**Hand-guided lifting aid on a pillar, with a folding arm**

**Who and why**
- Small machine shops and assembly cells, where one person loads castings and gearboxes of up to 80 kg by hand or waits for the overhead crane.
- The operator steers the load by hand; the machine does the lifting.

**Performance**
- 80 kg at 3 m from the pillar's axis; proof load 100 kg
- Serves all round the pillar, from 0.9 to 3 m, with no turning back to unwind
- Hook from the floor to 1.6 m, at up to 25 m/min
- One lift and one lowering a minute, two shifts
- Empty hook follows a push of 20 N or less
- Arms stay where they are left, loaded or empty
- Hook sags 10 mm or less under full load at full reach

**Site**
- Concrete floor; foot within 0.6 m square
- Nothing higher than 3.2 m
- Behind the pillar, nothing swings wider than 0.65 m
- Total mass under 450 kg
- Single-phase 220 V, 50 Hz, 10 A socket; no compressed air
- Dust and coolant splash: IP54 for all electrics

**Safety**
- Stop control at the operator's hand
- Load holds when power fails

**Business**
- 200 a year
- Build cost €6,500
- We are a steel fabricator with a machine shop. No single dedicated tool may cost more than €5,000, and two fitters must put a machine up in a day.

## Design

**What 80 kg at 3 m does to a pillar**

Handle and hook will weigh about 3.5 kg, so the rope carries 83.5 kg, or 819 N. At 3 m that is 2.46 kN m. The arms' own weight brings the tilting moment to about 3.9 kN m, from any direction. At a mid-arm elbow I estimate 1.5 kN m.

Sag governs the pillar, not strength. A 245 x 8 pipe, 2.3 m tall, sees only 11 MPa, and its bending drops the hook 2 mm. A 168 x 6 pipe would drop it 8 mm, and with 3 mm from the arms that breaks the 10 mm limit. Doubling the 245 pipe's wall would add 100 kg and break the mass limit. The pipe stands on a 500 x 500 x 20 plate with eight gussets and eight M20 anchors. Two rows of three anchors, 430 mm apart, hold the moment with 3 kN per anchor. With the arm over a corner the far anchor takes 4.3 kN, for which the floor's concrete must be checked.

**Where the hoist goes**

A hoist at the tip needs no rope along the arms, but every 10 kg there adds 0.3 kN m and has to be swung by hand. On top of the pillar it eats headroom. I hang it behind the head, where it balances a little of the arm. The rope runs level above both arms at 2730 mm and turns down over a sheave in the nose. The hoist's top is then at 2.83 m. With the drum's axis across the arm, the rear swings 0.58 m.

Only the lift is powered. Motors on slew and elbow would cost two more drives and gain nothing for a load that is steered by hand.

**Arms and brace**

Two equal arms of 1500 mm fold to 151° either way, which brings the hook in to 0.75 m. The inner arm is a 200 x 100 x 6 box, the outer 120 x 100 x 4. Laser-cut plate, sawn sections and MIG welds suit our shop at 200 a year. Castings would add patterns and a foundry's bill for work that we can do ourselves, so the cost aim decides against them. Bearing bores are finished after welding.

The head turns on a hollow 80 mm spindle in two 30216 tapered bearings, back to back, 216 mm apart at mid-width. Alone they would each carry up to 18 kN, and every 0.1 mm of give would drop the hook 1.4 mm. So I add a brace under the arm, with two cam followers running on the pipe 966 mm lower. There the same give costs 0.3 mm, and 4 kN carries the whole moment. The brace is two 6 mm S355 plates bolted over the arm. A round-holed spacer and a thrust pin take its moment. The bolts facing them stand in slots, because box section varies in height, and are pushed against the tube before tightening. A jack screw sets the rollers on the pipe. The price is a brace that hangs below 2 m within 0.69 m of the axis. As that is head height, 12 mm of foam lies round the foot and on the plates' sloping edges, with thicker pads under the brace's end and over its lower bolts. The rollers could draw a finger in against the pipe, so an acetal guard under the foot fills the room round them to within 3 mm of the pipe.

**Getting the rope past the elbow**

The elbow is a fork of two 20 mm plates with a 45 mm pin and two 30209 bearings. A rope that crosses off the elbow's axis turns the outer arm by itself. I lead it between two 90 mm sheaves on a yoke that swivels to half the fold. With the yoke's pivot on the elbow's axis, the rope's lever reaches 15 mm at a fold of 114°. With the pivot 8 mm toward the pillar it is 8 mm, and 819 N x 8 mm gives 6.5 N m.

A phenolic friction pad has to hold that without spoiling the feel. At 220 N, friction 0.3 and 88 mm radius it gives 5.8 N m, and I estimate 2 N m more from bearings and seals. Near the buffers the rope's lever grows to 25 mm, or 20 N m. So the pad's track in the lower fork plate climbs 3.5 mm there and squeezes the spring to 1245 N, for 33 N m. One constant spring force would be too weak folded or too stiff in the middle.

**Lift**

The drum's pitch circle is 120 mm, 24 diameters of the 5 mm rope. It needs 49 N m at rated load and 61 at proof load. The bought 750 W servo gives 2.39 N m at 3000 rpm:
- Through 20:1 that is 45 N m, too little.
- Through 50:1 the hook does 22.6 m/min, too slow.
- Through 40:1, at 94 % efficiency, it is 90 N m and 28 m/min.

The motor's peak would overload the 110 N m reducer, so the drive's torque limit is set to that figure. The 3.2 N m spring brake is worth 128 N m at the drum. Lowering 80 kg and the handle by 1.6 m each minute returns 22 W on average, to a 100 W resistor.

The reducer sits inside the drum, which keeps the hoist short. A bronze follower in the rope groove moves the acetal rope guide, which also trips the limit switches. A shroud 1 mm over the turns keeps a slack rope in its groove. Frame plates are machined from 6061. The covers are vacuum-formed ABS, since a moulding tool would pass the €5,000 limit.

**Handle**

The rope ends in a swivel with two 6203 bearings. Below it hang a load cell and a ground 16 mm shaft, on which the grip slides 3 mm each way on ball bushings. An inductive sensor reads the grip and sets the lifting speed. Two springs give it a firm middle. The latching stop button sits on the handle's front. Handle shells are sintered nylon, which needs no tool.

**Power that goes round and round**

Mains enters a box with a 30 mA trip at the foot, rises inside the pipe and passes a slip ring in the spindle's top, so slewing has no end. It leaves through the cap and reaches the hoist by an inline plug. A bare joint at the cap would let coolant in to the slip ring's 220 V, so 1 mm of rubber lies under it, and sealant closes its two threaded holes from above. Paint is kept off under the cap's screw heads and in their threads, which carry the arm's earth past the rubber. The signal lead runs through short tubes along the arms. At the elbow it winds round the side that opens. A coiled cable and a second slip ring take it to the handle.

Pressing stop cuts the brake's current and the drive's enable at once. After 0.3 s the relay opens safe torque off and the contactor.

**Putting it up and looking after it**

The pillar is anchored and the spindle bolted on. The inner arm is lowered over it and its bearings are set with a nut. Brace with its pads, outer arm and elbow pin follow. Hoist and handle are built aside. The hoist slides into the arm's rear stub on a block held by four M12 screws. For service each hoist cover has four screws, and the handle's lower shell and band slide down over the grip.

**Check against the brief**

The model doesn't yet show the changes that this text still asks for: it keeps the friction pad at the elbow and lacks both brakes, the longer arms, the sealed mains plug and the added sealing at the handle. Nor does it show the cap's sealant or the cord's shrink sleeve.

- 80 kg at 3 m: met on drive torque, 49 of 90 N m, and on bending, with 11 MPa in the pipe and about 25 in the outer arm against S235's 235. The 100 kg proof load is to be tested.
- 0.9 to 3 m, endless: met, 0.75 to 3 m.
- Floor to 1.6 m: met, about 1.7 m, where the upper limit switch trips; the lower limit is taught on site.
- 25 m/min: met, 28.
- Duty: met on rated torque, but not shown for life. Two shifts bend the rope over elbow sheaves of only 16 diameters, so its life and the welds' must be worked out before release; heat under the covers is to be tested.
- 20 N push: missed at the edges. It is about 8 N with the elbow at a right angle and stays under 20 N from roughly 1.3 to 2.8 m. Near the buffers the pad, as it climbs its track, asks nearly 30 N, and nearly straight arms give the hand little lever. Before release a spring-closed elbow brake that the hand sensor opens must replace the pad; the 2 N m left then takes 20 N at 0.1 m of lever, or up to 2.99 m, and each arm must grow by 4 mm to bring that to 3 m. How the open elbow pulls on the hand at 80 kg is to be tested.
- Arms stay put: missed at 0.1° out of plumb, else to be tested. The elbow's margin is thin, 7.8 against 6.5 N m, and hangs on the pad's friction. The slew has no brake, and 0.1° out of plumb turns it with 7 N m and the elbow with 2.6 N m, more than that margin, so the pillar must be set carefully. A drifting load can crush someone, so before release the slew needs a like brake. Both must hold at the plumb that fitters can reach, the elbow's against the rope's 20 N m as well.
- 10 mm sag: probably missed near the floor. Pipe and arms give 5 mm, and 5.5 m of rope, with about 10 mm² of steel at 80 kN/mm², stretches 5.4 mm more. The control must wind that stretch in by the load cell's reading; anchors and joints are to be tested.
- Foot, height, rear swing: met, at 0.5 m square, 2.83 m and 0.58 m.
- Mass: met, 390 kg estimated.
- Supply: met, single-phase with about 6 A drawn and no compressed air.
- IP54: missed at the handle, whose shells only have lips. Gaskets must be fitted there before release, with a sealed slip ring above the grip and a soft bellows round it that the hand sensor can't take for a hand. Under the hoist's covers and the head's cap gaskets and grommets are meant to give it, to be tested. The coiled cable's housing under the nose has no gasket, so the wiring in it is sealed instead: the socket's back is potted, and its joint with the cord lies in a glue-lined shrink sleeve. The drum's room is open at the rope slot, so its switches are sealed to IP67. The arms' two brakes must be sealed types too, and so must the mains plug, which has no IP rating yet.
- Stop at the hand: met. Load holds without power: met on brake torque, to be proved under load.
- €6,500: not costed, and the two brakes will add to it. Hand-moved arms, laser-cut weldments and formed covers serve it.
- Tool limit: not costed; the covers' forming tool is the main dedicated one, and like the whole machine it must be priced before release. One-day erection: to be tested.

design.py (build123d, millimetres) builds the pieces and their assembly, and ends with product, the parts list, where each made piece names the folder of its shop programs. Its other words: bodies: what moves as one, the first standing still; joins: how the copies of a body hold; joints: a tree, each at 0 in the pose drawn; stops: copies that meet at the end of a range; couples: gears, screws, belts and cables; followers: pushed along until they touch; springs: their two ends; cables: drawn only; order: each copy with the way it comes from, and how far; show: about six seconds of the product at work; stands: false if it is held, hung or bolted down; mounted: what a wall, door or bench holds; slings: cloth or cord fast to two bodies; carries: the load of its use; yearly: how many are made in a year; spec: the ratings, loads, sizes and flows of such a product; drives: what moves each axis; tools: tool points with their payload; unit: two parts of one bought reducer or screw. Part 1 of 5:

FILE: design.py
"""Pillar crane with two folding arms and a servo balancing hoist: 80 kg at 3 m."""
import functools
import math

from build123d import *


# ---------------------------------------------------------------- axes and pose
SLEW, FOLD, HANDLE_TURN = 32, -82, 12
INNER_REACH, OUTER_REACH = 1500, 1500
ROPE_D, ROPE_Z = 5, 2730
LIFT_UP, LIFT_DOWN = 740, 1660  # the hoist's 2400 of rope travel; on site a soft limit is taught where the hook meets the floor, and the lower switch guards the two dead turns
PAYLOAD = 80

# ---------------------------------------------------------------- stock and threads
THIN, PLATE, THICK = 6, 10, 20
ARM_W, BOX_WALL, BOX_R = 100, 6, 12
PITCH = {3: 0.5, 4: 0.7, 5: 0.8, 6: 1, 8: 1.25, 10: 1.5, 12: 1.75, 16: 2, 20: 2.5}
CLEAR = {3: 3.4, 4: 4.5, 5: 5.5, 6: 6.6, 8: 9, 10: 11, 12: 13.5, 16: 17.5, 20: 22}
CAP_HEAD = {3: 5.5, 4: 7, 5: 8.5, 6: 10, 8: 13, 10: 16, 12: 18}  # ISO 4762
HEXAGON = {5: (8, 3.5, 4.7), 8: (13, 5.3, 6.8), 10: (16, 6.4, 8.4), 12: (18, 7.5, 10.8), 16: (24, 10, 14.8), 20: (30, 12.5, 18)}  # flats, ISO 4017 head, ISO 4032 nut
WASHER = {4: (4.3, 9, 0.8), 8: (8.4, 16, 1.6), 16: (17, 30, 3), 20: (21, 37, 3)}  # ISO 7089
SUNK_HEAD, GROMMET_HOLE = 2.24, 18  # ISO 10642: head over thread
TIGHT, SNUG = 0.03, 0.01  # interference of a pressed ring: roller bearings, ball bearings
UP, DOWN = (Align.CENTER, Align.CENTER, Align.MIN), (Align.CENTER, Align.CENTER, Align.MAX)


def polar(r, angle):
    return r * math.cos(math.radians(angle)), r * math.sin(math.radians(angle))


def circle_of(r, count, first=0):
    return [polar(r, first + 360 * k / count) for k in range(count)]


def four(x, y, middle=(0, 0)):
    return [(middle[0] + i * x, middle[1] + j * y) for i, j in ((1, 1), (-1, 1), (-1, -1), (1, -1))]


# ---------------------------------------------------------------- column
BASE_W, ANCHOR_AT, DRAIN_D = 500, 215, 40
ANCHORS = [(i * ANCHOR_AT, j * ANCHOR_AT) for i in (-1, 0, 1) for j in (-1, 0, 1) if i or j]
ANCHOR_H = 70
COLUMN_D, COLUMN_WALL, COLUMN_TOP = 245, 8, 2324
GUSSETS, GUSSET_W, GUSSET_H, SNIPE = 8, 110, 300, 12
RIBS, RIB_TOP, RIB_FOOT, RIB_H = 12, 48, 28, 155
FLANGE_D, FLANGE_T = 345, 18  # faced from 20 plate after welding
FLANGE_Z = COLUMN_TOP + FLANGE_T
FLANGE_BOLTS = circle_of(149, RIBS)
PARK_Z, PARK_R, PARK_D = 860, 40, 8  # the eye in which the hook is parked
PIPE_VENT_Z, PIPE_VENT_D = 2100, 18
INLET_Z, HAND_HOLE, BOX_SIZE, BOX_SCREW, COLUMN_BOND = 430, 50, (70, 130, 85), 71, 95  # the supply's box covers a hand hole, and the column's earth screw is above it
INLET_SCREWS = [(0, -BOX_SCREW), (0, BOX_SCREW), (0, COLUMN_BOND)]

# ---------------------------------------------------------------- slew joint, inside
SLEW_BEARING = (80, 140, 28.25, 26, 22)  # ISO 355, 30216: bore, outside, width, cone, cup
HEAD_D, HEAD_Z, HEAD_H = 160, 2366, 312
CAP_GASKET = 1
CAP_D, CAP_Z, CAP_TONGUE, CAP_TONGUE_W = 200, HEAD_Z + HEAD_H + CAP_GASKET, 165, 70
CAP_SCREWS, CAP_CLIP, DRIVE_PIN = circle_of(91, 6, 30), (118, -20), (18, 0)
MAINS_D, LEAD_D, MAINS_CLIP, CLIP_T, CLIP_BESIDE = 8, 6, 3, 1.5, 14  # MAINS_CLIP: the cap screw that also holds the supply cable
BOND_AT, CORD_AT, SPINDLE_BORE = (-40, 0), (12, -52), 23.5  # the inner arm's earth screw under the cap; the supply leaves the cap well beside the rope's sweep
SPIGOT_D, SPINDLE_PILOT, SPINDLE_L = 160, 100, 303
LOWER_CONE, UPPER_CUP = 42, 258  # heights on the spindle
UPPER_CONE = UPPER_CUP + SLEW_BEARING[2]
SLEW_NUT = (75, 2, 98, 13, 104, 1.5, 8, 3.5)  # DIN 981 KM15, DIN 5406 MB15: thread, pitch, nut, its height, washer, its thickness, its tongue's width and depth
SPINDLE_SCREWS, SLIP_SCREWS, SLIP_DEPTH, TONGUE_PLAY = circle_of(66, 8), circle_of(24, 3, 60), 9, 0.5
SPINDLE_D, HEAD_BORE = SLEW_BEARING[0] - 0.02, SLEW_BEARING[1] - TIGHT  # the cones slide, so that the nut can set them
SPINDLE_OUT = [(SPIGOT_D - 0.2, -THICK, 1), (SPIGOT_D - 0.2, 0, 0.5), (SPINDLE_PILOT - 0.03, 0), (SPINDLE_PILOT - 0.03, 38, 1), (92, 38), (92, LOWER_CONE, 0.5),
               (SPINDLE_D, LOWER_CONE), (SPINDLE_D, 283, 1), (72, 283), (72, 287), (75, 287), (75, SPINDLE_L, 1.5)]
SLIP_SEAT = SPINDLE_L - 6  # the slip ring's flange and screw heads lie sunk in the spindle
SPINDLE_IN = [(SPINDLE_BORE, -THICK, 1), (SPINDLE_BORE, SLIP_SEAT - 48), (34, SLIP_SEAT - 48), (34, SLIP_SEAT, 0.5), (59, SLIP_SEAT), (59, SPINDLE_L, 1)]
GUARD_D, GUARD_T, GUARD_SEAT = 145.4, 2, FLANGE_Z + SPINDLE_L + 2 - HEAD_Z  # the mains lead lies on a disc that turns with it, and parts it from all that stands still
ROTOR_D, ROTOR_H, ROTOR_FORK = 14, 19, (DRIVE_PIN[0] + 6, 12)
LOWER_SEAT, UPPER_SEAT = FLANGE_Z + LOWER_CONE + SLEW_BEARING[2] - HEAD_Z, FLANGE_Z + UPPER_CUP - HEAD_Z
HEAD_OUT = [(HEAD_D, 0, 1), (HEAD_D, HEAD_H, 4)]  # the upper chamfer takes the ring's weld, which is dressed flush
HEAD_IN = [(HEAD_BORE, 0, 1), (HEAD_BORE, LOWER_SEAT), (128, LOWER_SEAT), (128, UPPER_SEAT), (HEAD_BORE, UPPER_SEAT), (HEAD_BORE, UPPER_SEAT + 24), (142, UPPER_SEAT + 27),
           (142, GUARD_SEAT), (GUARD_D + 0.6, GUARD_SEAT), (GUARD_D + 0.6, HEAD_H, 1)]

# ---------------------------------------------------------------- inner arm
INNER_H, INNER_Z, INNER_END, COPE = 200, 2445, 1205, 67
INNER_TOP = INNER_Z + INNER_H
LEAD_HOLE_X, LEAD_HOLE_Y, LEAD_Z, LEAD_PASS = 1118, -25, 2600, 25
STUB_H, STUB_Z, STUB_END = 120, 2588, 200
STUB_SCREW_X, STUB_SCREW_Z = 177, 36
STUB_SEAT, STUB_SEAT_R, STUB_SEAT_DEPTH = (89, 109), 7, 47  # milled in its mouth for the mount block
ARM_GUSSET, ARM_GUSSET_HOLE, REAR_GUSSET = (170, 72), (34, -38), (80, 150)
CLIP_D, CLIP_WALL, CLIP_L = 16, 2, 50
INNER_CLIPS, OUTER_CLIPS, INNER_CLIP_Y, OUTER_CLIP_Y = (615, 1045), (300, 700, 1195), -36, -40  # the signal lead's tubes lie along the arms' right-hand edges
FORK_W, END_PLATE_DROP, FORK_BACK, DISC_D = 140, 85, 1150, 220
STRAP_L, STRAP_W, FORK_GUSSET = 175, 70, (150, 62)
POST_W = 60
FORK_POST_X = INNER_END + THICK + POST_W / 2
HOOP_X, HOOP_W, HOOP_H, HOOP_D = 1343, 80, 92, 12
BUFFER_X, BUFFER_Z, BUFFER_W, BUFFER_H, BUFFER_L, BUFFER_SCREW = 1264, 2542, 26, 22, 64, 18
BUFFER_HOLES = [(BUFFER_X - FORK_POST_X, BUFFER_Z - INNER_Z + s * BUFFER_SCREW) for s in (-1, 1)]

# ---------------------------------------------------------------- brace
FOOT_Z, FOOT_T, POST_X, POST_TOP = 1550, 15, 290, 2418
BRACE_ANGLE, BRACE_W, BRACE_START = 55, 100, (362, 1645)
BRACE_HOLES, BRACE_PITCH, BRACE_HOLE_D = 9, 102, 42
BRACE_BACK, BRACE_FRONT, LUG_W, LUG_Z, EAR_R = 200, 997, 50, 2298, 22
SPACER_D, THRUST_D, THRUST_END = 50, 26, 14
BUSH_D, BUSH_WALL, BUSH_HOLE = 24, 3.5, 24.3  # the bolts, at 100 N m, clamp through bushes
TOP_BOLTS = [(x, INNER_TOP + SPACER_D / 2) for x in (305, 913)]
UNDER_BOLTS = [(x, INNER_Z - BUSH_D / 2) for x in (POST_X + 5, 402)]
POST_BOLTS = [(POST_X, z) for z in (2334, 1629, 1577)]
BRACE_BOLTS, BRACE_BOLT_HOLE = TOP_BOLTS + UNDER_BOLTS + POST_BOLTS, 16.5
# The rear spacer and the thrust pin bear the brace's moment. The three bolts that face them stand in slots, and are pushed against the tube (200 +/- 1.6) before they are tightened
SLOTTED_BOLTS, BRACE_SLOT = [TOP_BOLTS[1], *UNDER_BOLTS], 6
THRUST_AT = (904, INNER_Z - THRUST_D / 2)
JACK_X, JACK_W, JACK_L = THRUST_AT[0] + THRUST_D / 2 + 7, 60, 40  # a jack screw behind the thrust pin takes the rollers' 4 kN, and sets them on the pipe
SPACER_OUT, SPACER_IN = [(SPACER_D, 0, 1), (SPACER_D, ARM_W, 1)], [(17, 0), (17, ARM_W)]
THRUST_OUT = [(THRUST_END - 0.3, -THIN, 0.5), (THRUST_END - 0.3, 0), (THRUST_D, 0, 0.5), (THRUST_D, ARM_W, 0.5), (THRUST_END - 0.3, ARM_W), (THRUST_END - 0.3, ARM_W + THIN, 0.5)]
FOOT_X, FOOT_BACK_W, FOOT_BACK_H, FOOT_GUSSET = POST_X - POST_W / 2, 90, 76, (64, 68)
FOOT_SCREWS = four(26, 16, (0, 38))
ROLLER_D, ROLLER_W, ROLLER_COLLAR, ROLLER_STUD, ROLLER_ANGLE = 35, 18, 20, 32.5, 25  # eccentric cam follower KRE35; its collar's 1 mm of throw is drawn centred
ROLLERS = [polar((COLUMN_D + ROLLER_D) / 2, side * ROLLER_ANGLE) for side in (-1, 1)]
NIP_T, NIP_POCKET, NIP_SINK, NIP_SCREWS = 25, (ROLLER_D + 4, 21.5), (10, 8), [(150, 0), (205, 38), (205, -38)]  # the rollers' guard; its pockets leave the eccentric collars their throw
FOOT_PAD, BOLT_PAD, BOLT_PAD_HOLE = (372, 62), (48, 94, 34), (32, 27)
EDGE_PAD_L, EDGE_PAD_T, EDGE_PAD_WALL, EDGE_PAD_Z = 540, 12, 3, (1560, 2160)  # heights: the lower end on the outer edge, the upper end on the inner one

# ---------------------------------------------------------------- elbow, inside
ELBOW_BEARING = (45, 85, 20.75, 19, 16)  # ISO 355, 30209
HUB_D, HUB_GAP, ELBOW_SEAL = 110, 3, (55, 85, 8)
HUB_H, CONE_SET = INNER_H - 2 * HUB_GAP, 12
HUB_BORE, HUB_SEAT = ELBOW_BEARING[1] - TIGHT, CONE_SET - HUB_GAP + ELBOW_BEARING[2]
HUB_OUT = [(HUB_D, 0, 1), (HUB_D, HUB_H, 1)]
HUB_IN = [(HUB_BORE, 0, 1), (HUB_BORE, HUB_SEAT), (76, HUB_SEAT), (76, HUB_H - HUB_SEAT), (HUB_BORE, HUB_H - HUB_SEAT), (HUB_BORE, HUB_H, 1)]
ELBOW_NUT = (40, 1.5, 58, 9, 62, 1.25, 6, 2.5)  # KM8, MB8
PIN_Z, PIN_L, PIN_HEAD, PIN_THREAD_END, PIN_SLOT_END = INNER_Z - THICK, 294.5, 8, 255, 241
YOKE_BUSH, JOURNAL_Z = (20, 23, 16.5, 30, 1.5), 274  # ISO 3547 flanged bush: bore, outside, length, flange, its thickness
STUB_D, JOURNAL_AT = 37, (-8, 0)  # the yoke's journal stands off the axis toward the column, which keeps the rope's lever within 8 up to a fold of 114
YOKE_CLIP, JOURNAL_D, YOKE_CLIP_Z = (19, 23.5, 1.2), YOKE_BUSH[0] - 0.04, JOURNAL_Z + YOKE_BUSH[2] + 0.2  # DIN 471: groove, outside, thickness
PIN_OUT = [(80, -PIN_HEAD, 1), (80, 0, 0.5), (44.98, 0), (44.98, 238, 1), (37.5, 238), (37.5, 241), (40, 241), (40, PIN_THREAD_END, 1), (STUB_D, PIN_THREAD_END), (STUB_D, JOURNAL_Z)]
JOURNAL_OUT = [(JOURNAL_D, JOURNAL_Z), (JOURNAL_D, YOKE_CLIP_Z), (YOKE_CLIP[0], YOKE_CLIP_Z), (YOKE_CLIP[0], YOKE_CLIP_Z + 1.3), (JOURNAL_D, YOKE_CLIP_Z + 1.3), (JOURNAL_D, PIN_L, 0.8)]
KEEPER_SCREWS = [polar(31, side * 75) for side in (1, -1)]  # they fit one way only, which clocks the journal
SLEEVE_L = CONE_SET + THICK + 2
ELBOW_SPACER_OUT, ELBOW_SPACER_IN = [(55, 0, 0.5), (55, CONE_SET, 1)], [(45.1, 0, 0.5), (45.1, CONE_SET, 0.5)]
SLEEVE_OUT, SLEEVE_IN = [(54.96, 0, 1), (54.96, SLEEVE_L, 0.5)], [(45.02, 0, 0.5), (45.02, SLEEVE_L, 0.5)]
# The damper's pad runs on a bare, milled track in the lower fork plate. The track is low and level over the working folds, where the spring presses with 220 N,
# and climbs toward both buffers as the rope's lever grows, to 1245 N. Pad, spring and adjuster go in from above.
LUG_R, LUG_SPAN, PAD_R, PAD_ANGLE, PAD_D, PAD_H, PAD_FLAT, PAD_CONE = 108, 62, 88, -48, 20, 20, 10, 4
PAD_AT = polar(PAD_R, PAD_ANGLE)
TRACK_W, TRACK_DEPTH, TRACK_RISE, TRACK_RAMP = 24, 4, 3.5, (110, 148)  # the ramps begin and end at these folds
PAD_OUT = [(PAD_FLAT, 0), (PAD_D - 0.2, (PAD_D - PAD_FLAT) / 2 * math.tan(math.radians(PAD_CONE))), (PAD_D - 0.2, PAD_H, 0.5)]
DAMPER_SPRING, DAMPER_FREE = (10.2, 19.5), 25  # ISO 10243, yellow, 20 x 25: 293 N/mm, 6.3 of stroke
ADJUSTER_THREAD, ADJUSTER_L, ADJUSTER_BORE, ADJUSTER_HEAD, ADJUSTER_NUT = (26, 1.5), 47, 37, (22.5, 7, 19), (32, 6)  # head: across, high, flats; DIN 80705 nut: flats, height
DAMPER_FITTED = DAMPER_FREE - ADJUSTER_THREAD[1] / 2  # set with the arms straight, half a turn past first touch
ADJUSTER_OUT = [(ADJUSTER_THREAD[0], 0, 1), (ADJUSTER_THREAD[0], ADJUSTER_L - ADJUSTER_HEAD[1], 1), (ADJUSTER_HEAD[0], ADJUSTER_L - ADJUSTER_HEAD[1]), (ADJUSTER_HEAD[0], ADJUSTER_L, 0.5)]
# The signal lead hangs from a gland in the fork's post to a clip at the back of the hub, so that it winds round the side that opens; a second clip leads it onto the outer tube.
HUB_CLIPS, HUB_CLIP_THREAD = [(193, 2586), (90, 2606)], 8  # each screw's bearing and height
YOKE_W, YOKE_Z, YOKE_SINK = 40, PIN_Z + JOURNAL_Z + YOKE_BUSH[4], (32, THICK + YOKE_BUSH[4] - YOKE_BUSH[2])
GUIDE_SHEAVE = (90, 75, 16, 30, 9)  # outside, groove's root, width, bearing seat, its depth: 16 rope diameters, and a groove of 1.5
GUIDE_CLIP, SHEAVE_FIT = (31.4, 1.3, 25.4, 1.2), 0.02  # DIN 472: groove, its width, the clip's inside, its thickness; the seats are N7, as their load goes round
GROOVE_R, GUIDE_SHEAVE_Y = 2.75, 45.5  # the rims run 1 apart, so the two grooves shut the rope in at the middle of its wrap
SHEAVE_AT = circle_of(GUIDE_SHEAVE_Y, 2, -90)
RISER_H = ROPE_Z - GUIDE_SHEAVE[4] / 2 - YOKE_Z - THICK
RISER_OUT, RISER_IN = [(15, 0, 0.3), (15, RISER_H, 0.3)], [(10.2, 0), (10.2, RISER_H)]

# ---------------------------------------------------------------- outer arm and nose
OUTER_H, OUTER_WALL, OUTER_R, OUTER_Z, OUTER_END, OUTER_COPE = 120, 4, 8, 2495, 1350, 30.2
OUTER_TOP = OUTER_Z + OUTER_H
ROOT_GUSSET_END, ROOT_SLOPE, ROOT_STRAP, VENT_X = 240, 10, (130, 76), 1200
ROOT_DROP = OUTER_Z - INNER_Z - HUB_GAP - THICK
TIP_SHEAVE, TIP_HUB, TIP_CLIP = (110, 95, 24, 35, 22), (48, 32), (37, 1.6, 30.2, 1.5)  # hub: across, wide
TIP_R = (TIP_SHEAVE[1] + ROPE_D) / 2
TIP_X, TIP_Z = OUTER_REACH - TIP_R, ROPE_Z - TIP_R
NOSE_BACK, NOSE_HEEL, NOSE_RIDGE, NOSE_FRONT, NOSE_CHIN, NOSE_TOP = 1252, 1383, 1372, 1513, 2678, 2737
KEEPER_W = 24  # a strap across the cheeks, 2 above the sheave's rim
FRONT_Z, FRONT_H, FRONT_HOLES = 2664, 58, four(14, 13)
SHELF_Z, SHELF_BACK, SHELF_D = 2616, 80, 108
TIP_PIN_D, TIP_SHIM, TIP_PLAY = 15, (15.1, 21, 2), 1  # the cheeks are as welded and painted: the spacers have play on each side, and the shim is chosen to suit
TIP_PIN_L = ARM_W + 2 * THIN + TIP_SHIM[2] + 0.4
TIP_PIN_OUT = [(22, -4, 1), (22, 0), (14.98, 0), (14.98, TIP_PIN_L), (14.3, TIP_PIN_L), (14.3, TIP_PIN_L + 1.1), (14.98, TIP_PIN_L + 1.1), (14.98, TIP_PIN_L + 4.6, 1)]  # groove to DIN 471
TIP_SPACER_L = (ARM_W - TIP_SHEAVE[4]) / 2 - TIP_PLAY
TIP_SPACER_OUT, TIP_SPACER_IN = [(20, 0, 0.3), (20, TIP_SPACER_L, 0.3)], [(15.2, 0), (15.2, TIP_SPACER_L)]
ANCHOR_D, ANCHOR_WAIST, ANCHOR_DEPTH, ANCHOR_FLANGE, ANCHOR_RIM, LID_T, LID_SPIGOT, TAIL_R = 100, 88, 48, 6, 11, 4, 8, 31
ANCHOR_OUT = [(ANCHOR_D, -ANCHOR_DEPTH, 1), (ANCHOR_D, ANCHOR_RIM - ANCHOR_DEPTH), (ANCHOR_WAIST, ANCHOR_RIM - ANCHOR_DEPTH), (ANCHOR_WAIST, -ANCHOR_FLANGE), (SHELF_D, -ANCHOR_FLANGE, 0.5), (SHELF_D, 0, 0.5)]
ANCHOR_IN = [(88, -ANCHOR_DEPTH, 0.5), (88, LID_SPIGOT + 0.5 - ANCHOR_DEPTH), (76, LID_SPIGOT + 0.5 - ANCHOR_DEPTH), (76, -10), (20, -10), (20, 0, 0.5)]
ANCHOR_SCREWS, LID_SCREWS, LID_SCREW_DEPTH, SOCKET_DROP = circle_of(49, 8, 22.5), (75, 195, 315), 12, 22
LID_Z = SHELF_Z - ANCHOR_DEPTH
LID_OUT = [(ANCHOR_D, -LID_T, 2), (ANCHOR_D, 0), (87.8, 0), (87.8, LID_SPIGOT, 0.5), (28, LID_SPIGOT), (28, 20), (19.8, 24), (19.8, ANCHOR_DEPTH, 0.5)]
THROAT_D, MOUTH_R, MOUTH_ANGLE = 10, 40, 45  # the mouth is a trumpet, over which a rope that leads the arms bends as gently as on the sheaves
LID_IN = [(THROAT_D + 2 * (MOUTH_R - polar(MOUTH_R, MOUTH_ANGLE)[0]), -LID_T), (THROAT_D, polar(MOUTH_R, MOUTH_ANGLE)[1] - LID_T), (THROAT_D, ANCHOR_DEPTH, 1)]
COIL_R, COIL_WIRE, COIL_TURNS, COIL_SAG = 50, 7, 23, 0.76
RELIEF_HOLE, RELIEF_WALL, RELIEF_ROOM = 10, 8, 13  # a P-clip takes the cord's pull at each end; behind it the cord goes through a bush, whose barb catches behind the wall

# ---------------------------------------------------------------- hoist: x along the arm, y up, z along the drum
HOIST_X, HOIST_Z = -373, 2655
CASE_X, CASE_Y, CASE_CUT, CASE_R, CASE_EDGE, CASE_H = 170, 175, 50, 26, 3, 90
SIDE_T, SIDE_THREAD, FRAME_THREAD, BRIDGE_L, BAR_W = 15, 11, 22, 200, 20
FLOOR = CASE_H - SIDE_T
BRIDGE_SCREWS, DOWELS, DOWEL_DEPTH, DOWEL_SLIP = [(CASE_X - THICK / 2, y) for y in (-85, 0, 85)], [(CASE_X - THICK / 2, y) for y in (-45, 45)], 11, 6.05
CASING_X, CASING_Y, CASING_CUT, CASING_R, CASING_T, CASING_W = 166, 171, 48, 22, 2, 2 * FLOOR - 0.6
CASING_LEGS, CASING_SCREW_Z = (CASING_Y - 0.5, CASING_Y - BRIDGE_L / 2 - 0.5), 40
BARS = four(50, CASING_Y - CASING_T - BAR_W / 2)
CASING_SCREWS = four(BARS[0][0], CASING_SCREW_Z)
COVER_SCREWS = four(128, 133)
COVER_X, COVER_Y, COVER_CUT, COVER_T, COVER_R, COVER_DRAFT = 147, 152, 56, 3, 8, 3
COVER_H, COVER_SKIRT, COVER_ROOF, COVER_FLANGE, COVER_EAR = 215, 160, 9, 4, 34
GASKET_T, COVER_GAP = 6, 4  # spacers leave the foam squeezed by a third
MOUNT_L, MOUNT_SCREWS, MOUNT_TAP_Z, MOUNT_TAP_DEPTH, M8_SINK = 48, four(22, 14), -HOIST_X - CASE_X - STUB_SCREW_X, 22, (15, 9)
DRUM_Y, DRUM_PITCH_D, LEAD, ROPE_AT = 15, 120, 6, -7.5
DRUM_D, DRUM_OPEN, DRUM_RELIEF, DRUM_LAND, DRUM_END, DRUM_FLOOR, DRUM_SHAFT = 119, -33, 33, 40, 58, 26, 22
DRUM_BEARING, DRUM_BEARING_Z = (40, 68, 15), 60  # ISO 15, 6008
DRUM_L = DRUM_BEARING_Z + DRUM_BEARING[2]
DRUM_OUT = [(DRUM_D, DRUM_OPEN), (DRUM_D, DRUM_RELIEF), (114.5, DRUM_RELIEF), (114.5, DRUM_LAND), (DRUM_D, DRUM_LAND), (DRUM_D, DRUM_END, 1), (48, DRUM_END), (48, DRUM_BEARING_Z),
            (DRUM_BEARING[0] + SNUG, DRUM_BEARING_Z), (DRUM_BEARING[0] + SNUG, DRUM_L, 1)]
DRUM_IN = [(98, DRUM_OPEN, 1), (98, DRUM_FLOOR), (DRUM_SHAFT, DRUM_FLOOR, 0.5), (DRUM_SHAFT, DRUM_L, 0.5)]
SEAT_PILOT, SEAT_SCREWS = 80, circle_of(50, 4, 45)
SEAT_OUT = [(118, DRUM_BEARING_Z, 1), (118, FLOOR), (SEAT_PILOT - 0.03, FLOOR), (SEAT_PILOT - 0.03, FLOOR + 6, 1)]
SEAT_IN = [(DRUM_BEARING[1] - SNUG, DRUM_BEARING_Z, 1), (DRUM_BEARING[1] - SNUG, DRUM_L + 0.5), (62, DRUM_L + 0.5), (62, FLOOR + 6)]
DRUM_GROOVE_R, GROOVE_TURNS, GROOVE_START = 2.7, 13, ROPE_AT - LEAD / 4 - 5 * LEAD  # DIN 15061: round, 0.4 rope diameters deep; the rope leaves at the top, at ROPE_AT
GROOVE_FLOOR = (DRUM_PITCH_D - ROPE_D) / 2
SHROUD_R, SHROUD_T, SHROUD_ARC, SHROUD_END, SHROUD_FOOT_R, SHROUD_THREAD = 63.5, 2, (90, 240), DRUM_RELIEF - 1, 82, 9  # 1 over the turns, so that a slack rope can't leave its groove
SHROUD_SCREWS = [polar(75, SHROUD_ARC[0] + SHROUD_ARC[1] * k / 8) for k in (1, 3, 5, 7)]
KEY_W, KEY_SEAT, KEYWAY = 6, 3.5, 13.8  # DIN 6885
RETAINER_L, RETAINER_H, RETAINER_FLAT, RETAINER_Z, RETAINER_SCREW, RETAINER_DEPTH, RETAINER_LIP = 44, 12, 55, 49, 12, 14, 6
END_WASHER_T = 5
END_WASHER_OUT, END_WASHER_IN = [(46, 0), (46, END_WASHER_T, 0.5)], [(9, 0), (9, END_WASHER_T, 4.46)]
REDUCER_PILOT, REDUCER_SCREWS, RATIO = 90, circle_of(55, 4), 40
MOTOR_W, MOTOR_Z, MOTOR_SCREWS, MOTOR_SHAFT, MOTOR_RPM = 80, -120, circle_of(45, 4, 45), 19, 3000  # 80 flange: pilot 70, bolt circle 90
RAIL_D, RAIL_X, RAIL_Y, RAIL_L, RAIL_DEPTH = 10, 95, (-20, 30), 166.8, 9
SWITCH_Y, SWITCH_FACE, SWITCH_L, TARGET_D, TARGET_HOLE = 5, 33, 75, 12, 11.9  # the switches are set on their threads; as drawn they trip some 100 of rope before each end, and leave the brake its way
FINAL_AT, FINAL_FACE = (76, 22), 34.5  # the final limit trips 95 of rope above the upper one
TARGETS = [(RAIL_X, SWITCH_Y), FINAL_AT]
RAILS, SWITCH_AT, FINAL_SWITCH_AT = [(RAIL_X, DRUM_Y + y) for y in RAIL_Y], *[(x, DRUM_Y + y) for x, y in TARGETS]
GUIDE_X, GUIDE_Y, GUIDE_T = (64, 108), (-32, 72), 24
FOLLOWER_D, FOLLOWER_L, FOLLOWER_GAP = ROPE_D + 0.08, 22, 0.1
FOLLOWER_OUT = [(FOLLOWER_D, 0), (FOLLOWER_D, FOLLOWER_L, 0.5)]
WEAR_Y, WEAR_L, WEAR_W, WEAR_T, WEAR_SLOT, WEAR_SCREW = ROPE_Z - HOIST_Z, 92, 26, 8, (52, 8), 39
BRIDGE_MOUNT, BRIDGE_WEAR = [(x, STUB_Z - HOIST_Z + y) for x, y in MOUNT_SCREWS], [(s * WEAR_SCREW, WEAR_Y) for s in (-1, 1)]
WAY_AT, WAY_D, LEAD_WAY_D, ROPE_SLOT = (100, -90), 36, 20, (60, 20)
WAY_CABLES = list(zip(circle_of(10, 5, 225), (7, 4, 5, 5, 4)))  # motor, brake, encoder, final limit, upper limit
MAINS_AT, SIGNAL_Y, GLAND_Z, GLAND_HOLE = (-90, -122), 35, 28, 16.4
CASING_GLAND = (MAINS_AT[0], -GLAND_Z)
SIGNAL_WAY, FAN_AT, FAN_W, FAN_SCREW, FAN_THREAD, FAN_Z = (130, SIGNAL_Y), (100, 92), 40, 16, 8, 10  # the fan blows the sealed room's air onto the frame, which sheds the heat
FAN_SCREWS = four(FAN_SCREW, FAN_SCREW, FAN_AT)
TRAY_T, TRAY_X, TRAY_BACK, TRAY_W, TRAY_H = 2, 32, -125, 190, 150
TRAY_SCREWS = [(x, y) for x in (-116, -30) for y in (-86, 86)]
DRIVE_X, DRIVE_SIZE, DRIVE_SCREW = -78, (50, 150, 140), 82
SUPPLY_SIZE, SUPPLY_Z, SUPPLY_SCREW = (30, 129, 97), 80, 39  # LRS-100 case
BOARD_T, MAIN_BOARD, MAIN_BOARD_Z, MAIN_BOARD_HOLES, STANDOFF, STANDOFF_HOLE = 1.6, (110, 80), 85, four(50, 35), 8, 4.2
MAIN_PLUGS = {"24V in": (38, 32), "Safety relay": (-41, 32), "Handle": (-34, -32), "Drive": (-4, -32), "Brake": (48, -14), "Fan": (48, 6), "Thermostat": (48, 20),
              "Upper limit": (-48, 18), "Lower limit": (-48, 5), "Final limit": (-48, -8), "Contactor": (-48, -24)}
RESISTOR_AT, RESISTOR_SCREW, TERMINAL_AT, TERMINAL_SCREW, EARTH_AT = (-20, 120), 54, (-20, -122), 24, (-62, -136)
RELAY_AT, RELAY_SIZE, RELAY_SCREW, CONTACTOR_AT, CONTACTOR_SIZE, CONTACTOR_SCREW = (-27, 13), (22.5, 99, 114), 55, (48, -121), (45, 44, 57), 29
FITTING_SCREWS = ([(x, y + s * screw) for (x, y), screw in (((DRIVE_X, 0), DRIVE_SCREW), (RELAY_AT, RELAY_SCREW)) for s in (-1, 1)],  # through the tray, and beside it
                  [(x + s * screw, y) for (x, y), screw in ((RESISTOR_AT, RESISTOR_SCREW), (TERMINAL_AT, TERMINAL_SCREW), (CONTACTOR_AT, CONTACTOR_SCREW)) for s in (-1, 1)])

# ---------------------------------------------------------------- handle: heights from the top of its shell
HANDLE_Z = 1497
EYE_Z, EYE_PIN, CLEVIS_D, CLEVIS_Z, CLEVIS_FLOOR, CLEVIS_TOP, CLEVIS_SLOT = 69, 10, 30, 47, 54, 87, 9
SWIVEL_SEAT, SWIVEL_BEARING = -9, (17, 40, 12)  # 6203
SWIVEL_FOOT = SWIVEL_SEAT - 2 * SWIVEL_BEARING[2]
SWIVEL_NUT, SWIVEL_END, SWIVEL_SLOT_END = (15, 1, 25, 5, 28, 1, 4, 1.5), -45, -36  # KM2, MB2
SWIVEL_OUT = [(SWIVEL_NUT[0], SWIVEL_END, 0.8), (SWIVEL_NUT[0], -34.5), (13.4, -34.5), (13.4, -32.5), (16.99, -32.5, 0.5), (16.99, SWIVEL_SEAT), (19.95, SWIVEL_SEAT, 0.3), (19.95, CLEVIS_Z),
              (CLEVIS_D - 0.1, CLEVIS_Z, 0.5), (CLEVIS_D - 0.1, CLEVIS_TOP, 1)]
EYE_PIN_END, EYE_THREAD, EYE_PIN_SLOT = 14, 8, (1.5, 2)  # it is screwed into the clevis's far ear, like a shackle's pin
EYE_PIN_OUT = [(EYE_THREAD, -EYE_PIN_END, 0.8), (EYE_THREAD, -6.5), (6.2, -6.5), (6.2, -CLEVIS_SLOT / 2), (EYE_PIN - 0.05, -CLEVIS_SLOT / 2, 0.3), (EYE_PIN - 0.05, EYE_PIN_END, 0.8)]
SWIVEL_SPACER_T, ROTOR_SCREWS, ROTOR_SCREW_Z = 4, (90, 210), 39
SWIVEL_SPACER_OUT, SWIVEL_SPACER_IN = [(23, 0), (23, SWIVEL_SPACER_T)], [(15.2, 0), (15.2, SWIVEL_SPACER_T)]
SHELL_T, SWIVEL_D, SWIVEL_BASE = 3, 56, -53
HOUSING_OUT = [(SWIVEL_D, SWIVEL_BASE, 0.5), (SWIVEL_D, -SHELL_T, 0.5)]
HOUSING_IN = [(40, SWIVEL_BASE, 0.5), (40, SWIVEL_SEAT), (30, SWIVEL_SEAT), (30, -SHELL_T, 0.5)]
TOP_SCREWS, RETAINER_SCREWS, HOUSING_THREAD = circle_of(24, 4), circle_of(24, 4, 45), 10
CELL_TOP, CELL_H, CELL_D, CELL_THREAD = -65, 26, 32, 15
CELL_FOOT, CELL_LOCKS = CELL_TOP - CELL_H, (-57, -98)  # a set screw locks each of the cell's studs
PLUG_OUT = [(34, CELL_TOP, 0.5), (34, SWIVEL_BASE - 8), (SWIVEL_D, SWIVEL_BASE - 8, 0.5), (SWIVEL_D, SWIVEL_BASE), (39.95, SWIVEL_BASE), (39.95, SWIVEL_FOOT - 0.1, 0.5)]
PLUG_IN = [(12, CELL_TOP), (12, -52), (33, -52), (33, SWIVEL_FOOT - 0.1)]
COIL_SLEEVE_TOP, COIL_SLEEVE_LEDGE, SLEEVE_SCREW_Z, SLEEVE_SCREW_AT, SLEEVE_DIMPLE = 93, 55, 62, 135, (4.2, 3)
COIL_SLEEVE_D, FOOT_CLIP_AT, FOOT_CLIP_Z, FOOT_CLIP_THREAD = 80, -75, COIL_SLEEVE_LEDGE - RELIEF_WALL / 2, 16
COIL_SLEEVE_OUT = [(COIL_SLEEVE_D, 2, 1), (COIL_SLEEVE_D, COIL_SLEEVE_LEDGE), (48, COIL_SLEEVE_LEDGE), (48, COIL_SLEEVE_TOP - 6), (90, COIL_SLEEVE_TOP - 6), (90, COIL_SLEEVE_TOP, 1)]
COIL_SLEEVE_IN = [(73, 2, 0.5), (73, CLEVIS_Z), (CLEVIS_D, CLEVIS_Z, 0.5), (CLEVIS_D, COIL_SLEEVE_TOP, 1)]
BAND_TOP, BAND_FOOT, SHELL_FOOT = -57, -111, -131
BAND_BACK, BAND_FRONT, BAND_Y, BACK_R, FRONT_R, NECK_D = -56, 76, 56, 36, 20, 90
SHELL_SCREWS = [(-32, 32), (-32, -32), (38, 35), (38, -35)]
STOP_X, STOP_Z, SOCKET_Y, SOCKET_Z, LEAD_AT, STOP_LEAD_AT = 58, -29, -48, -35, polar(32, 135), polar(32, 45)
PANEL_Z, BUTTON_Y, DISPLAY = -84, 29, (40, 26)
HANDLE_BOARD, HANDLE_BOARD_AT = (58, 44), (3, 48, -83)
HANDLE_PLUGS = {"Lead": (-19, 17.5), "Grip": (-1, 17.5), "Hand": (9, 17.5), "Display": (-20, -17.5), "Buttons": (-9.5, -17.5), "Load cell": (1.5, -17.5), "Gripper": (19, -17.5)}
GRIP_SENSOR, HAND_SENSOR, GRIP_SENSOR_SIZE, BRACKET_T, BRACKET_HUB, BRACKET_EYE = (-27, 0), (50, 0), (18, 36), 8, 36, 27
SHAFT_D, SHAFT_BOSS, COUPLING_TOP, HOOK_Z, CROSS_PIN, CROSS_PIN_Z, GRIP_TRAVEL = 16, -116, -304, -377, 4, -217, 3
GRIP_SLOT, GRIP_SLOT_L, CROSS_PIN_L = CROSS_PIN + 0.2, 2 * GRIP_TRAVEL - 0.2, 30
BOSS_D, RACE_D, CENTRE_Z, SHAFT_CLIP = 24, SHAFT_D - 0.01, -149, (15.2, 21, 1)  # ground h6 for the ball bushings; DIN 471: groove, outside, thickness
SHAFT_END, BOSS_FLATS = COUPLING_TOP - 23, (22, 12)  # flats: across, long
LOAD_SHAFT_OUT = [(12, SHAFT_END, 1), (12, COUPLING_TOP - 3), (9.4, COUPLING_TOP - 3), (9.4, COUPLING_TOP), (RACE_D, COUPLING_TOP, 0.5), (RACE_D, CENTRE_Z - 1.1), (SHAFT_CLIP[0], CENTRE_Z - 1.1),
                  (SHAFT_CLIP[0], CENTRE_Z), (RACE_D, CENTRE_Z), (RACE_D, SHAFT_BOSS), (BOSS_D - 0.05, SHAFT_BOSS, 0.5), (BOSS_D - 0.05, CELL_FOOT, 0.5)]
GRIP_TOP, COLLAR_FOOT, RUBBER_TOP, RUBBER_FOOT, GRIP_FOOT, GRIP_D, GRIP_CORE = -125, -155, -163, -283, -299, 41, 32
# The lower spring lifts the grip against the centring washer with 3.5 N more than its weight, and the upper one holds that washer on its circlip with 7 N.
# So the grip leaves its middle at 3.5 N either way, and is at its stops with 5.6 N down and 7.7 N up.
CENTRING, BALL_BUSHING = (16.3, 29, 2), (SHAFT_D, 24, 30)  # bore, outside, length; the bushings are KH1630
UPPER_SPRING_Z, LOWER_SPRING_Z, SPRING_D, SPRING_WIRE = CENTRE_Z + CENTRING[2], -277, 20, 1.2
BUSHING_AT, GRIP_BORE = (-186, LOWER_SPRING_Z), BALL_BUSHING[1] - 0.02
SPRING_COILS, SPRING_FREE = 4.5, 41
GRIP_TARGET, SENSOR_GAP = (30, 68, 2), 1  # a steel ring on the collar, which the inductive sensor reads
COLLAR_TOP = GRIP_TOP - GRIP_TARGET[2]
GRIP_OUT = [(30, GRIP_FOOT, 1), (30, RUBBER_FOOT - 3), (27.5, RUBBER_FOOT - 3), (27.5, RUBBER_FOOT), (GRIP_CORE, RUBBER_FOOT, 0.5), (GRIP_CORE, RUBBER_TOP), (GRIP_D, RUBBER_TOP), (54, COLLAR_FOOT), (69, COLLAR_FOOT, 2), (69, COLLAR_TOP, 0.5)]
GRIP_IN = [(GRIP_BORE, GRIP_FOOT, 0.5), (GRIP_BORE, CENTRE_Z, 0.5), (GRIP_TARGET[0], CENTRE_Z), (GRIP_TARGET[0], COLLAR_TOP)]
GRIP_FLANGE_OUT = [(72, GRIP_FOOT, 1.5), (72, GRIP_FOOT + 7, 1.5), (52, GRIP_FOOT + 7), (GRIP_D, RUBBER_FOOT)]
GRIP_FLANGE_IN = [(30, GRIP_FOOT), (30, RUBBER_FOOT)]
COUPLING_STEP, HOOK_THREAD, HOOK_LOCKS, SHAFT_LOCK = -346, 40, (-354, -368), -320  # two screws go right through the hook's shank, and a pin through the shaft's thread
COUPLING_D, COUPLING_NECK, COUPLING_FLATS, COUPLING_PIN_L, LOCK_SEAT = 53, 31, 27, 50, (10, 1)  # LOCK_SEAT: the spot face under each screw's head
LATCH_AT, LATCH_RANGE = (8.8, 0, -9.7), [-1, 32]
COUPLING_OUT = [(COUPLING_NECK, HOOK_Z, 2), (COUPLING_NECK, COUPLING_STEP), (COUPLING_D, COUPLING_STEP, 1), (COUPLING_D, COUPLING_TOP, 1)]
COUPLING_IN = [(16, HOOK_Z), (16, HOOK_Z + HOOK_THREAD + 2), (14, HOOK_Z + HOOK_THREAD + 2), (14, HOOK_Z + HOOK_THREAD + 8), (12, HOOK_Z + HOOK_THREAD + 8), (12, COUPLING_TOP)]


# ================================================================ sketches and features that many pieces share
def outline(corners, plane=Plane.XY):
    """A polygon; a third number rounds that corner."""
    with BuildSketch(plane) as sketch:
        Polygon(*[c[:2] for c in corners], align=None)
        for x, y, r in (c for c in corners if len(c) == 3):
            fillet(sketch.vertices().sort_by_distance((x, y, 0))[0], r)
    face = sketch.sketch.face()
    return face if face.normal_at().dot(plane.z_dir) > 0 else -face


def turned_corners(outside, inside=None):
    """Half section (radius, z) from two lists of (diameter, z); a third number chamfers that corner."""
    inside = inside or [(0, outside[0][1]), (0, outside[-1][1])]
    ring = [(p[0] / 2, p[1], p[2] if len(p) > 2 else 0) for p in outside + inside[::-1]]
    corners = []
    for k, (r, z, cut) in enumerate(ring):
        for other in (ring[k - 1], ring[(k + 1) % len(ring)]) if cut else [None]:
            f = cut / math.dist((r, z), other[:2]) if cut else 0
            corners.append((r + (other[0] - r) * f, z + (other[1] - z) * f) if cut else (r, z))
    return corners


def half_section(outside, inside=None):
    return outline(turned_corners(outside, inside), Plane.XZ)


def box_section(w, h, wall=BOX_WALL, r=BOX_R, plane=Plane.XY):
    with BuildSketch(plane) as sketch:
        RectangleRounded(w, h, r)
        RectangleRounded(w - 2 * wall, h - 2 * wall, r - wall, mode=Mode.SUBTRACT)
    return sketch.sketch


def octagon(x, y, cut, r, z=0):
    return outline([(i * a, j * b, r) for i, j in ((1, 1), (-1, 1), (-1, -1), (1, -1)) for a, b in ((x, y - cut), (x - cut, y))[::i * j]], Plane.XY.offset(z))


def face_at(origin, out):
    return Plane(origin=origin, z_dir=out)


def level(z):
    return Plane.XY.offset(z)


def under(z):
    """The underside at height z, with x and y as seen from above."""
    return Plane.XY.offset(z), UP


def holes(face, points, d, depth):
    """Round holes that go into a face."""
    plane, way = face if isinstance(face, tuple) else (face, DOWN)
    with Locations(plane), Locations(*points):
        Cylinder(d / 2, depth, align=way, mode=Mode.SUBTRACT)


def tapped(face, points, d, depth):
    """Blind threads, drilled three pitches deeper."""
    holes(face, points, d, depth)
    holes(face, points, round(d - PITCH[d] + 0.04, 1), depth + 3 * PITCH[d])


def rod(d, z0, z1, at=(0, 0), mode=Mode.ADD):
    with Locations((*at, min(z0, z1))):
        Cylinder(d / 2, abs(z1 - z0), align=UP, mode=mode)


def block(x, y, z, mode=Mode.ADD):
    with Locations((sum(x) / 2, sum(y) / 2, sum(z) / 2)):
        Box(abs(x[1] - x[0]), abs(y[1] - y[0]), abs(z[1] - z[0]), mode=mode)


def hexagon(flats, z0, z1, mode=Mode.ADD):
    extrude(outline(circle_of(flats / math.sqrt(3), 6), level(min(z0, z1))), abs(z1 - z0), mode=mode)


def spanner_flats(across, z0, z1):
    for side in (-1, 1):
        block((-across, across), (side * across / 2, side * across), (z0, z1), Mode.SUBTRACT)


def radial(r, angle, z):
    return face_at((*polar(r, angle), z), (*polar(1, angle), 0))


def gusset_outline(along, down, land=10):
    """A gusset that hangs under a beam, its inner corner sniped for the weld."""
    return outline([(0, -SNIPE), (0, -down), (land, -down), (along, -land), (along, 0), (SNIPE, 0)])


CENTRE = [(0, 0)]


# ================================================================ column
def make_base_plate():
    with BuildPart() as part:
        with BuildSketch():
            RectangleRounded(BASE_W, BASE_W, 6)
        extrude(amount=THICK)
        holes(level(THICK), ANCHORS, CLEAR[20], THICK)
        holes(level(THICK), CENTRE, DRAIN_D, THICK)  # vent and drain
    return part.part


def make_base_gusset():
    with BuildPart() as part:
        extrude(outline([(0, SNIPE), (SNIPE, 0), (GUSSET_W, 0), (GUSSET_W, 20), (14, GUSSET_H), (0, GUSSET_H)]), PLATE)
    return part.part


def inlet_face(z):
    return Plane(origin=(0, COLUMN_D / 2, z), x_dir=(-1, 0, 0), z_dir=(0, 1, 0))


def make_column_pipe():
    with BuildPart() as part:
        with BuildSketch():
            Circle(COLUMN_D / 2)
            Circle(COLUMN_D / 2 - COLUMN_WALL, mode=Mode.SUBTRACT)
        extrude(amount=COLUMN_TOP - THICK)
        holes(face_at((COLUMN_D / 2, 0, PIPE_VENT_Z - THICK), (1, 0, 0)), CENTRE, PIPE_VENT_D, 2 * COLUMN_WALL)
        inlet = inlet_face(INLET_Z - THICK)
        holes(inlet, CENTRE, HAND_HOLE, 2 * COLUMN_WALL)
        holes(inlet, INLET_SCREWS, 4, 2 * COLUMN_WALL)
    return part.part


def make_parking_eye():
    with BuildPart() as part:
        with BuildSketch():
            with Locations((0, -PARK_R)):
                Circle(PARK_D / 2)
        revolve(axis=-Axis.X, revolution_arc=180)
    return part.part


def make_column_flange():
    with BuildPart() as part:
        revolve(half_section([(FLANGE_D, 0), (FLANGE_D, FLANGE_T)], [(SPIGOT_D, 0), (SPIGOT_D, FLANGE_T, 1)]), Axis.Z)
        holes(level(FLANGE_T), FLANGE_BOLTS, CLEAR[16], FLANGE_T)
    return part.part


def make_flange_rib():
    with BuildPart() as part:
        extrude(outline([(0, -SNIPE), (0, -RIB_H), (RIB_FOOT, -RIB_H), (RIB_TOP, -20), (RIB_TOP, 0), (SNIPE, 0)]), PLATE)
    return part.part


# ================================================================ slew joint
def make_spindle_plate():
    with BuildPart() as part:
        revolve(half_section([(FLANGE_D, 0), (FLANGE_D, THICK)], [(SPINDLE_PILOT, 0, 1), (SPINDLE_PILOT, THICK)]), Axis.Z)
        holes(level(THICK), FLANGE_BOLTS, 16, THICK)
        holes(level(THICK), SPINDLE_SCREWS, 12, THICK)
    return part.part


def slot_floor(nut):
    return nut[0] / 2 - nut[7] - TONGUE_PLAY


def tab_slot(nut, z0, z1):
    """The slot for a tab washer's tongue, left round at its end z0 by the cutter."""
    with BuildSketch(Plane.YZ.offset(slot_floor(nut))) as slot:
        with Locations((0, z1)):
            SlotCenterToCenter(2 * abs(z1 - z0), nut[6], rotation=90)
    return slot.sketch


def make_spindle():
    with BuildPart() as part:
        revolve(half_section(SPINDLE_OUT, SPINDLE_IN), Axis.Z)
        holes(level(0), SPINDLE_SCREWS, CLEAR[12], THICK)
        tapped(level(SLIP_SEAT), SLIP_SCREWS, 4, SLIP_DEPTH)
        extrude(tab_slot(SLEW_NUT, UPPER_CONE + 1, SPINDLE_L), 6, mode=Mode.SUBTRACT)
    return part.part


def make_head_tube():
    with BuildPart() as part:
        revolve(half_section(HEAD_OUT, HEAD_IN), Axis.Z)
    return part.part


def make_lead_guard():
    """It lies on a ledge in the head, keyed to the slip ring's rotor."""
    with BuildPart() as part:
        with BuildSketch():
            Circle(GUARD_D / 2)
            Circle(ROTOR_D / 2 + 0.5, mode=Mode.SUBTRACT)
            Rectangle(ROTOR_FORK[0] + 0.5, ROTOR_FORK[1] + 1, align=(Align.MIN, Align.CENTER), mode=Mode.SUBTRACT)
        extrude(amount=GUARD_T)
    return part.part

def make_head_ring():
    with BuildPart() as part:
        rod(CAP_D, 0, PLATE)
        holes(level(PLATE), CENTRE, HEAD_D + 0.4, PLATE)
        holes(level(PLATE), CAP_SCREWS, 6, PLATE)
    return part.part


def make_cap_gasket():
    with BuildPart() as part:
        rod(CAP_D, 0, CAP_GASKET)
        holes(level(CAP_GASKET), CENTRE, HEAD_D + 4, CAP_GASKET)
        holes(level(CAP_GASKET), CAP_SCREWS, CLEAR[6], CAP_GASKET)
    return part.part


def make_head_cap():
    with BuildPart() as part:
        with BuildSketch():
            Circle(CAP_D / 2)
            RectangleRounded(CAP_TONGUE, CAP_TONGUE_W, 10, align=(Align.MIN, Align.CENTER))
        extrude(amount=THIN)
        holes(level(THIN), CAP_SCREWS, CLEAR[6], THIN)
        holes(level(THIN), [CAP_CLIP], CLEAR[8], THIN)
        holes(level(THIN), [CORD_AT], GROMMET_HOLE, THIN)
        holes(level(THIN), [DRIVE_PIN], 5, THIN)
        holes(level(THIN), [BOND_AT], 4, THIN)
    return part.part


# ================================================================ inner arm
def make_inner_tube():
    with BuildPart() as part:
        extrude(box_section(ARM_W, INNER_H, plane=Plane.YZ.offset(COPE)), INNER_END - COPE)
        holes(level(INNER_H / 2), CENTRE, HEAD_D, INNER_H)
        holes(level(INNER_H / 2), [(LEAD_HOLE_X, LEAD_HOLE_Y)], GROMMET_HOLE, 2 * BOX_WALL)
    return part.part


def stub_seat():
    return outline([(*corner, STUB_SEAT_R) for corner in four(STUB_SEAT[0] / 2, STUB_SEAT[1] / 2)], Plane.YZ.offset(STUB_END))


def make_rear_stub():
    with BuildPart() as part:
        extrude(box_section(ARM_W, STUB_H, plane=Plane.YZ.offset(COPE)), STUB_END - COPE)
        holes(level(STUB_H / 2), CENTRE, HEAD_D, STUB_H)
        extrude(stub_seat(), -STUB_SEAT_DEPTH, mode=Mode.SUBTRACT)
        holes(Plane.XZ.offset(ARM_W / 2), [(STUB_SCREW_X, s * STUB_SCREW_Z) for s in (-1, 1)], CLEAR[12], ARM_W)
    return part.part


def make_arm_gusset():
    with BuildPart() as part:
        extrude(gusset_outline(*ARM_GUSSET), PLATE)
        holes(level(PLATE), [ARM_GUSSET_HOLE], 16, PLATE)
    return part.part


def make_rear_gusset():
    with BuildPart() as part:
        extrude(gusset_outline(*REAR_GUSSET, land=14), PLATE)
    return part.part


def make_cable_tube():
    with BuildPart() as part:
        rod(CLIP_D, -CLIP_L / 2, CLIP_L / 2)
        holes(level(CLIP_L / 2), CENTRE, CLIP_D - 2 * CLIP_WALL, CLIP_L)
    return part.part


def make_end_plate():
    with BuildPart() as part:
        extrude(outline([(-FORK_W / 2, -END_PLATE_DROP, 6), (FORK_W / 2, -END_PLATE_DROP, 6), (FORK_W / 2, INNER_H), (-FORK_W / 2, INNER_H)]), THICK)
        holes(level(THICK), [(0, LEAD_Z - INNER_Z)], LEAD_PASS, THICK)
    return part.part


def make_upper_fork_plate():
    back, shoulder = FORK_BACK - INNER_REACH, INNER_END - INNER_REACH
    with BuildPart() as part:
        with BuildSketch():
            add(outline([(back, -STRAP_W / 2), (shoulder, -FORK_W / 2), (0, -FORK_W / 2), (0, FORK_W / 2), (shoulder, FORK_W / 2), (back, STRAP_W / 2)]))
            Circle(FORK_W / 2)
        extrude(amount=THICK)
        revolve(half_section([(ELBOW_SEAL[0], 0), (ELBOW_SEAL[0], THICK - 1), (ELBOW_SEAL[0] + 2, THICK)]), Axis.Z, mode=Mode.SUBTRACT)
    return part.part


def track_section(fold, width, z0, z1):
    """A rectangle across the damper's track, where the pad stands at that fold."""
    return outline(four(width / 2, (z1 - z0) / 2, (PAD_R, (z0 + z1) / 2)), Plane.XZ).rotate(Axis.Z, PAD_ANGLE + fold)


def make_lower_fork_plate():
    (begin, end), floor, wide = TRACK_RAMP, THICK - TRACK_DEPTH, TRACK_W + 4
    with BuildPart() as part:
        with BuildSketch():
            Rectangle(INNER_REACH - INNER_END - THICK, FORK_W, align=(Align.MAX, Align.CENTER))
            Circle(DISC_D / 2)
        extrude(amount=THICK)
        revolve(half_section([(ELBOW_BEARING[0] + 2, 0), (ELBOW_BEARING[0], 1), (ELBOW_BEARING[0], THICK)]), Axis.Z, mode=Mode.SUBTRACT)
        holes(under(0), KEEPER_SCREWS, 6, THICK)
        revolve(track_section(0, TRACK_W, floor, THICK), Axis.Z, mode=Mode.SUBTRACT)  # the damper's track, with its two ramps and the land between them
        for side in (-1, 1):
            with BuildLine() as ramp:
                Helix(TRACK_RISE * 360 / (end - begin), TRACK_RISE, PAD_R, center=(0, 0, floor), lefthand=side < 0)
            sweep(track_section(side * begin, wide, floor - 2 * TRACK_RISE, floor), ramp.edge().rotate(Axis.Z, PAD_ANGLE + side * begin), is_frenet=True)
        revolve(track_section(end, wide, floor - 2 * TRACK_RISE, floor + TRACK_RISE), Axis.Z, 360 - 2 * end)
    return part.part


def make_fork_post():
    with BuildPart() as part:
        extrude(box_section(POST_W, ARM_W), INNER_H)
        holes(Plane.YZ.offset(POST_W / 2), [(0, LEAD_Z - INNER_Z)], 16, POST_W / 2)  # M16x1.5 for a gland
        holes(Plane.YZ, [(0, LEAD_Z - INNER_Z)], LEAD_PASS, POST_W / 2)
        holes(Plane.XZ.offset(ARM_W / 2), BUFFER_HOLES, 5, ARM_W)
    return part.part
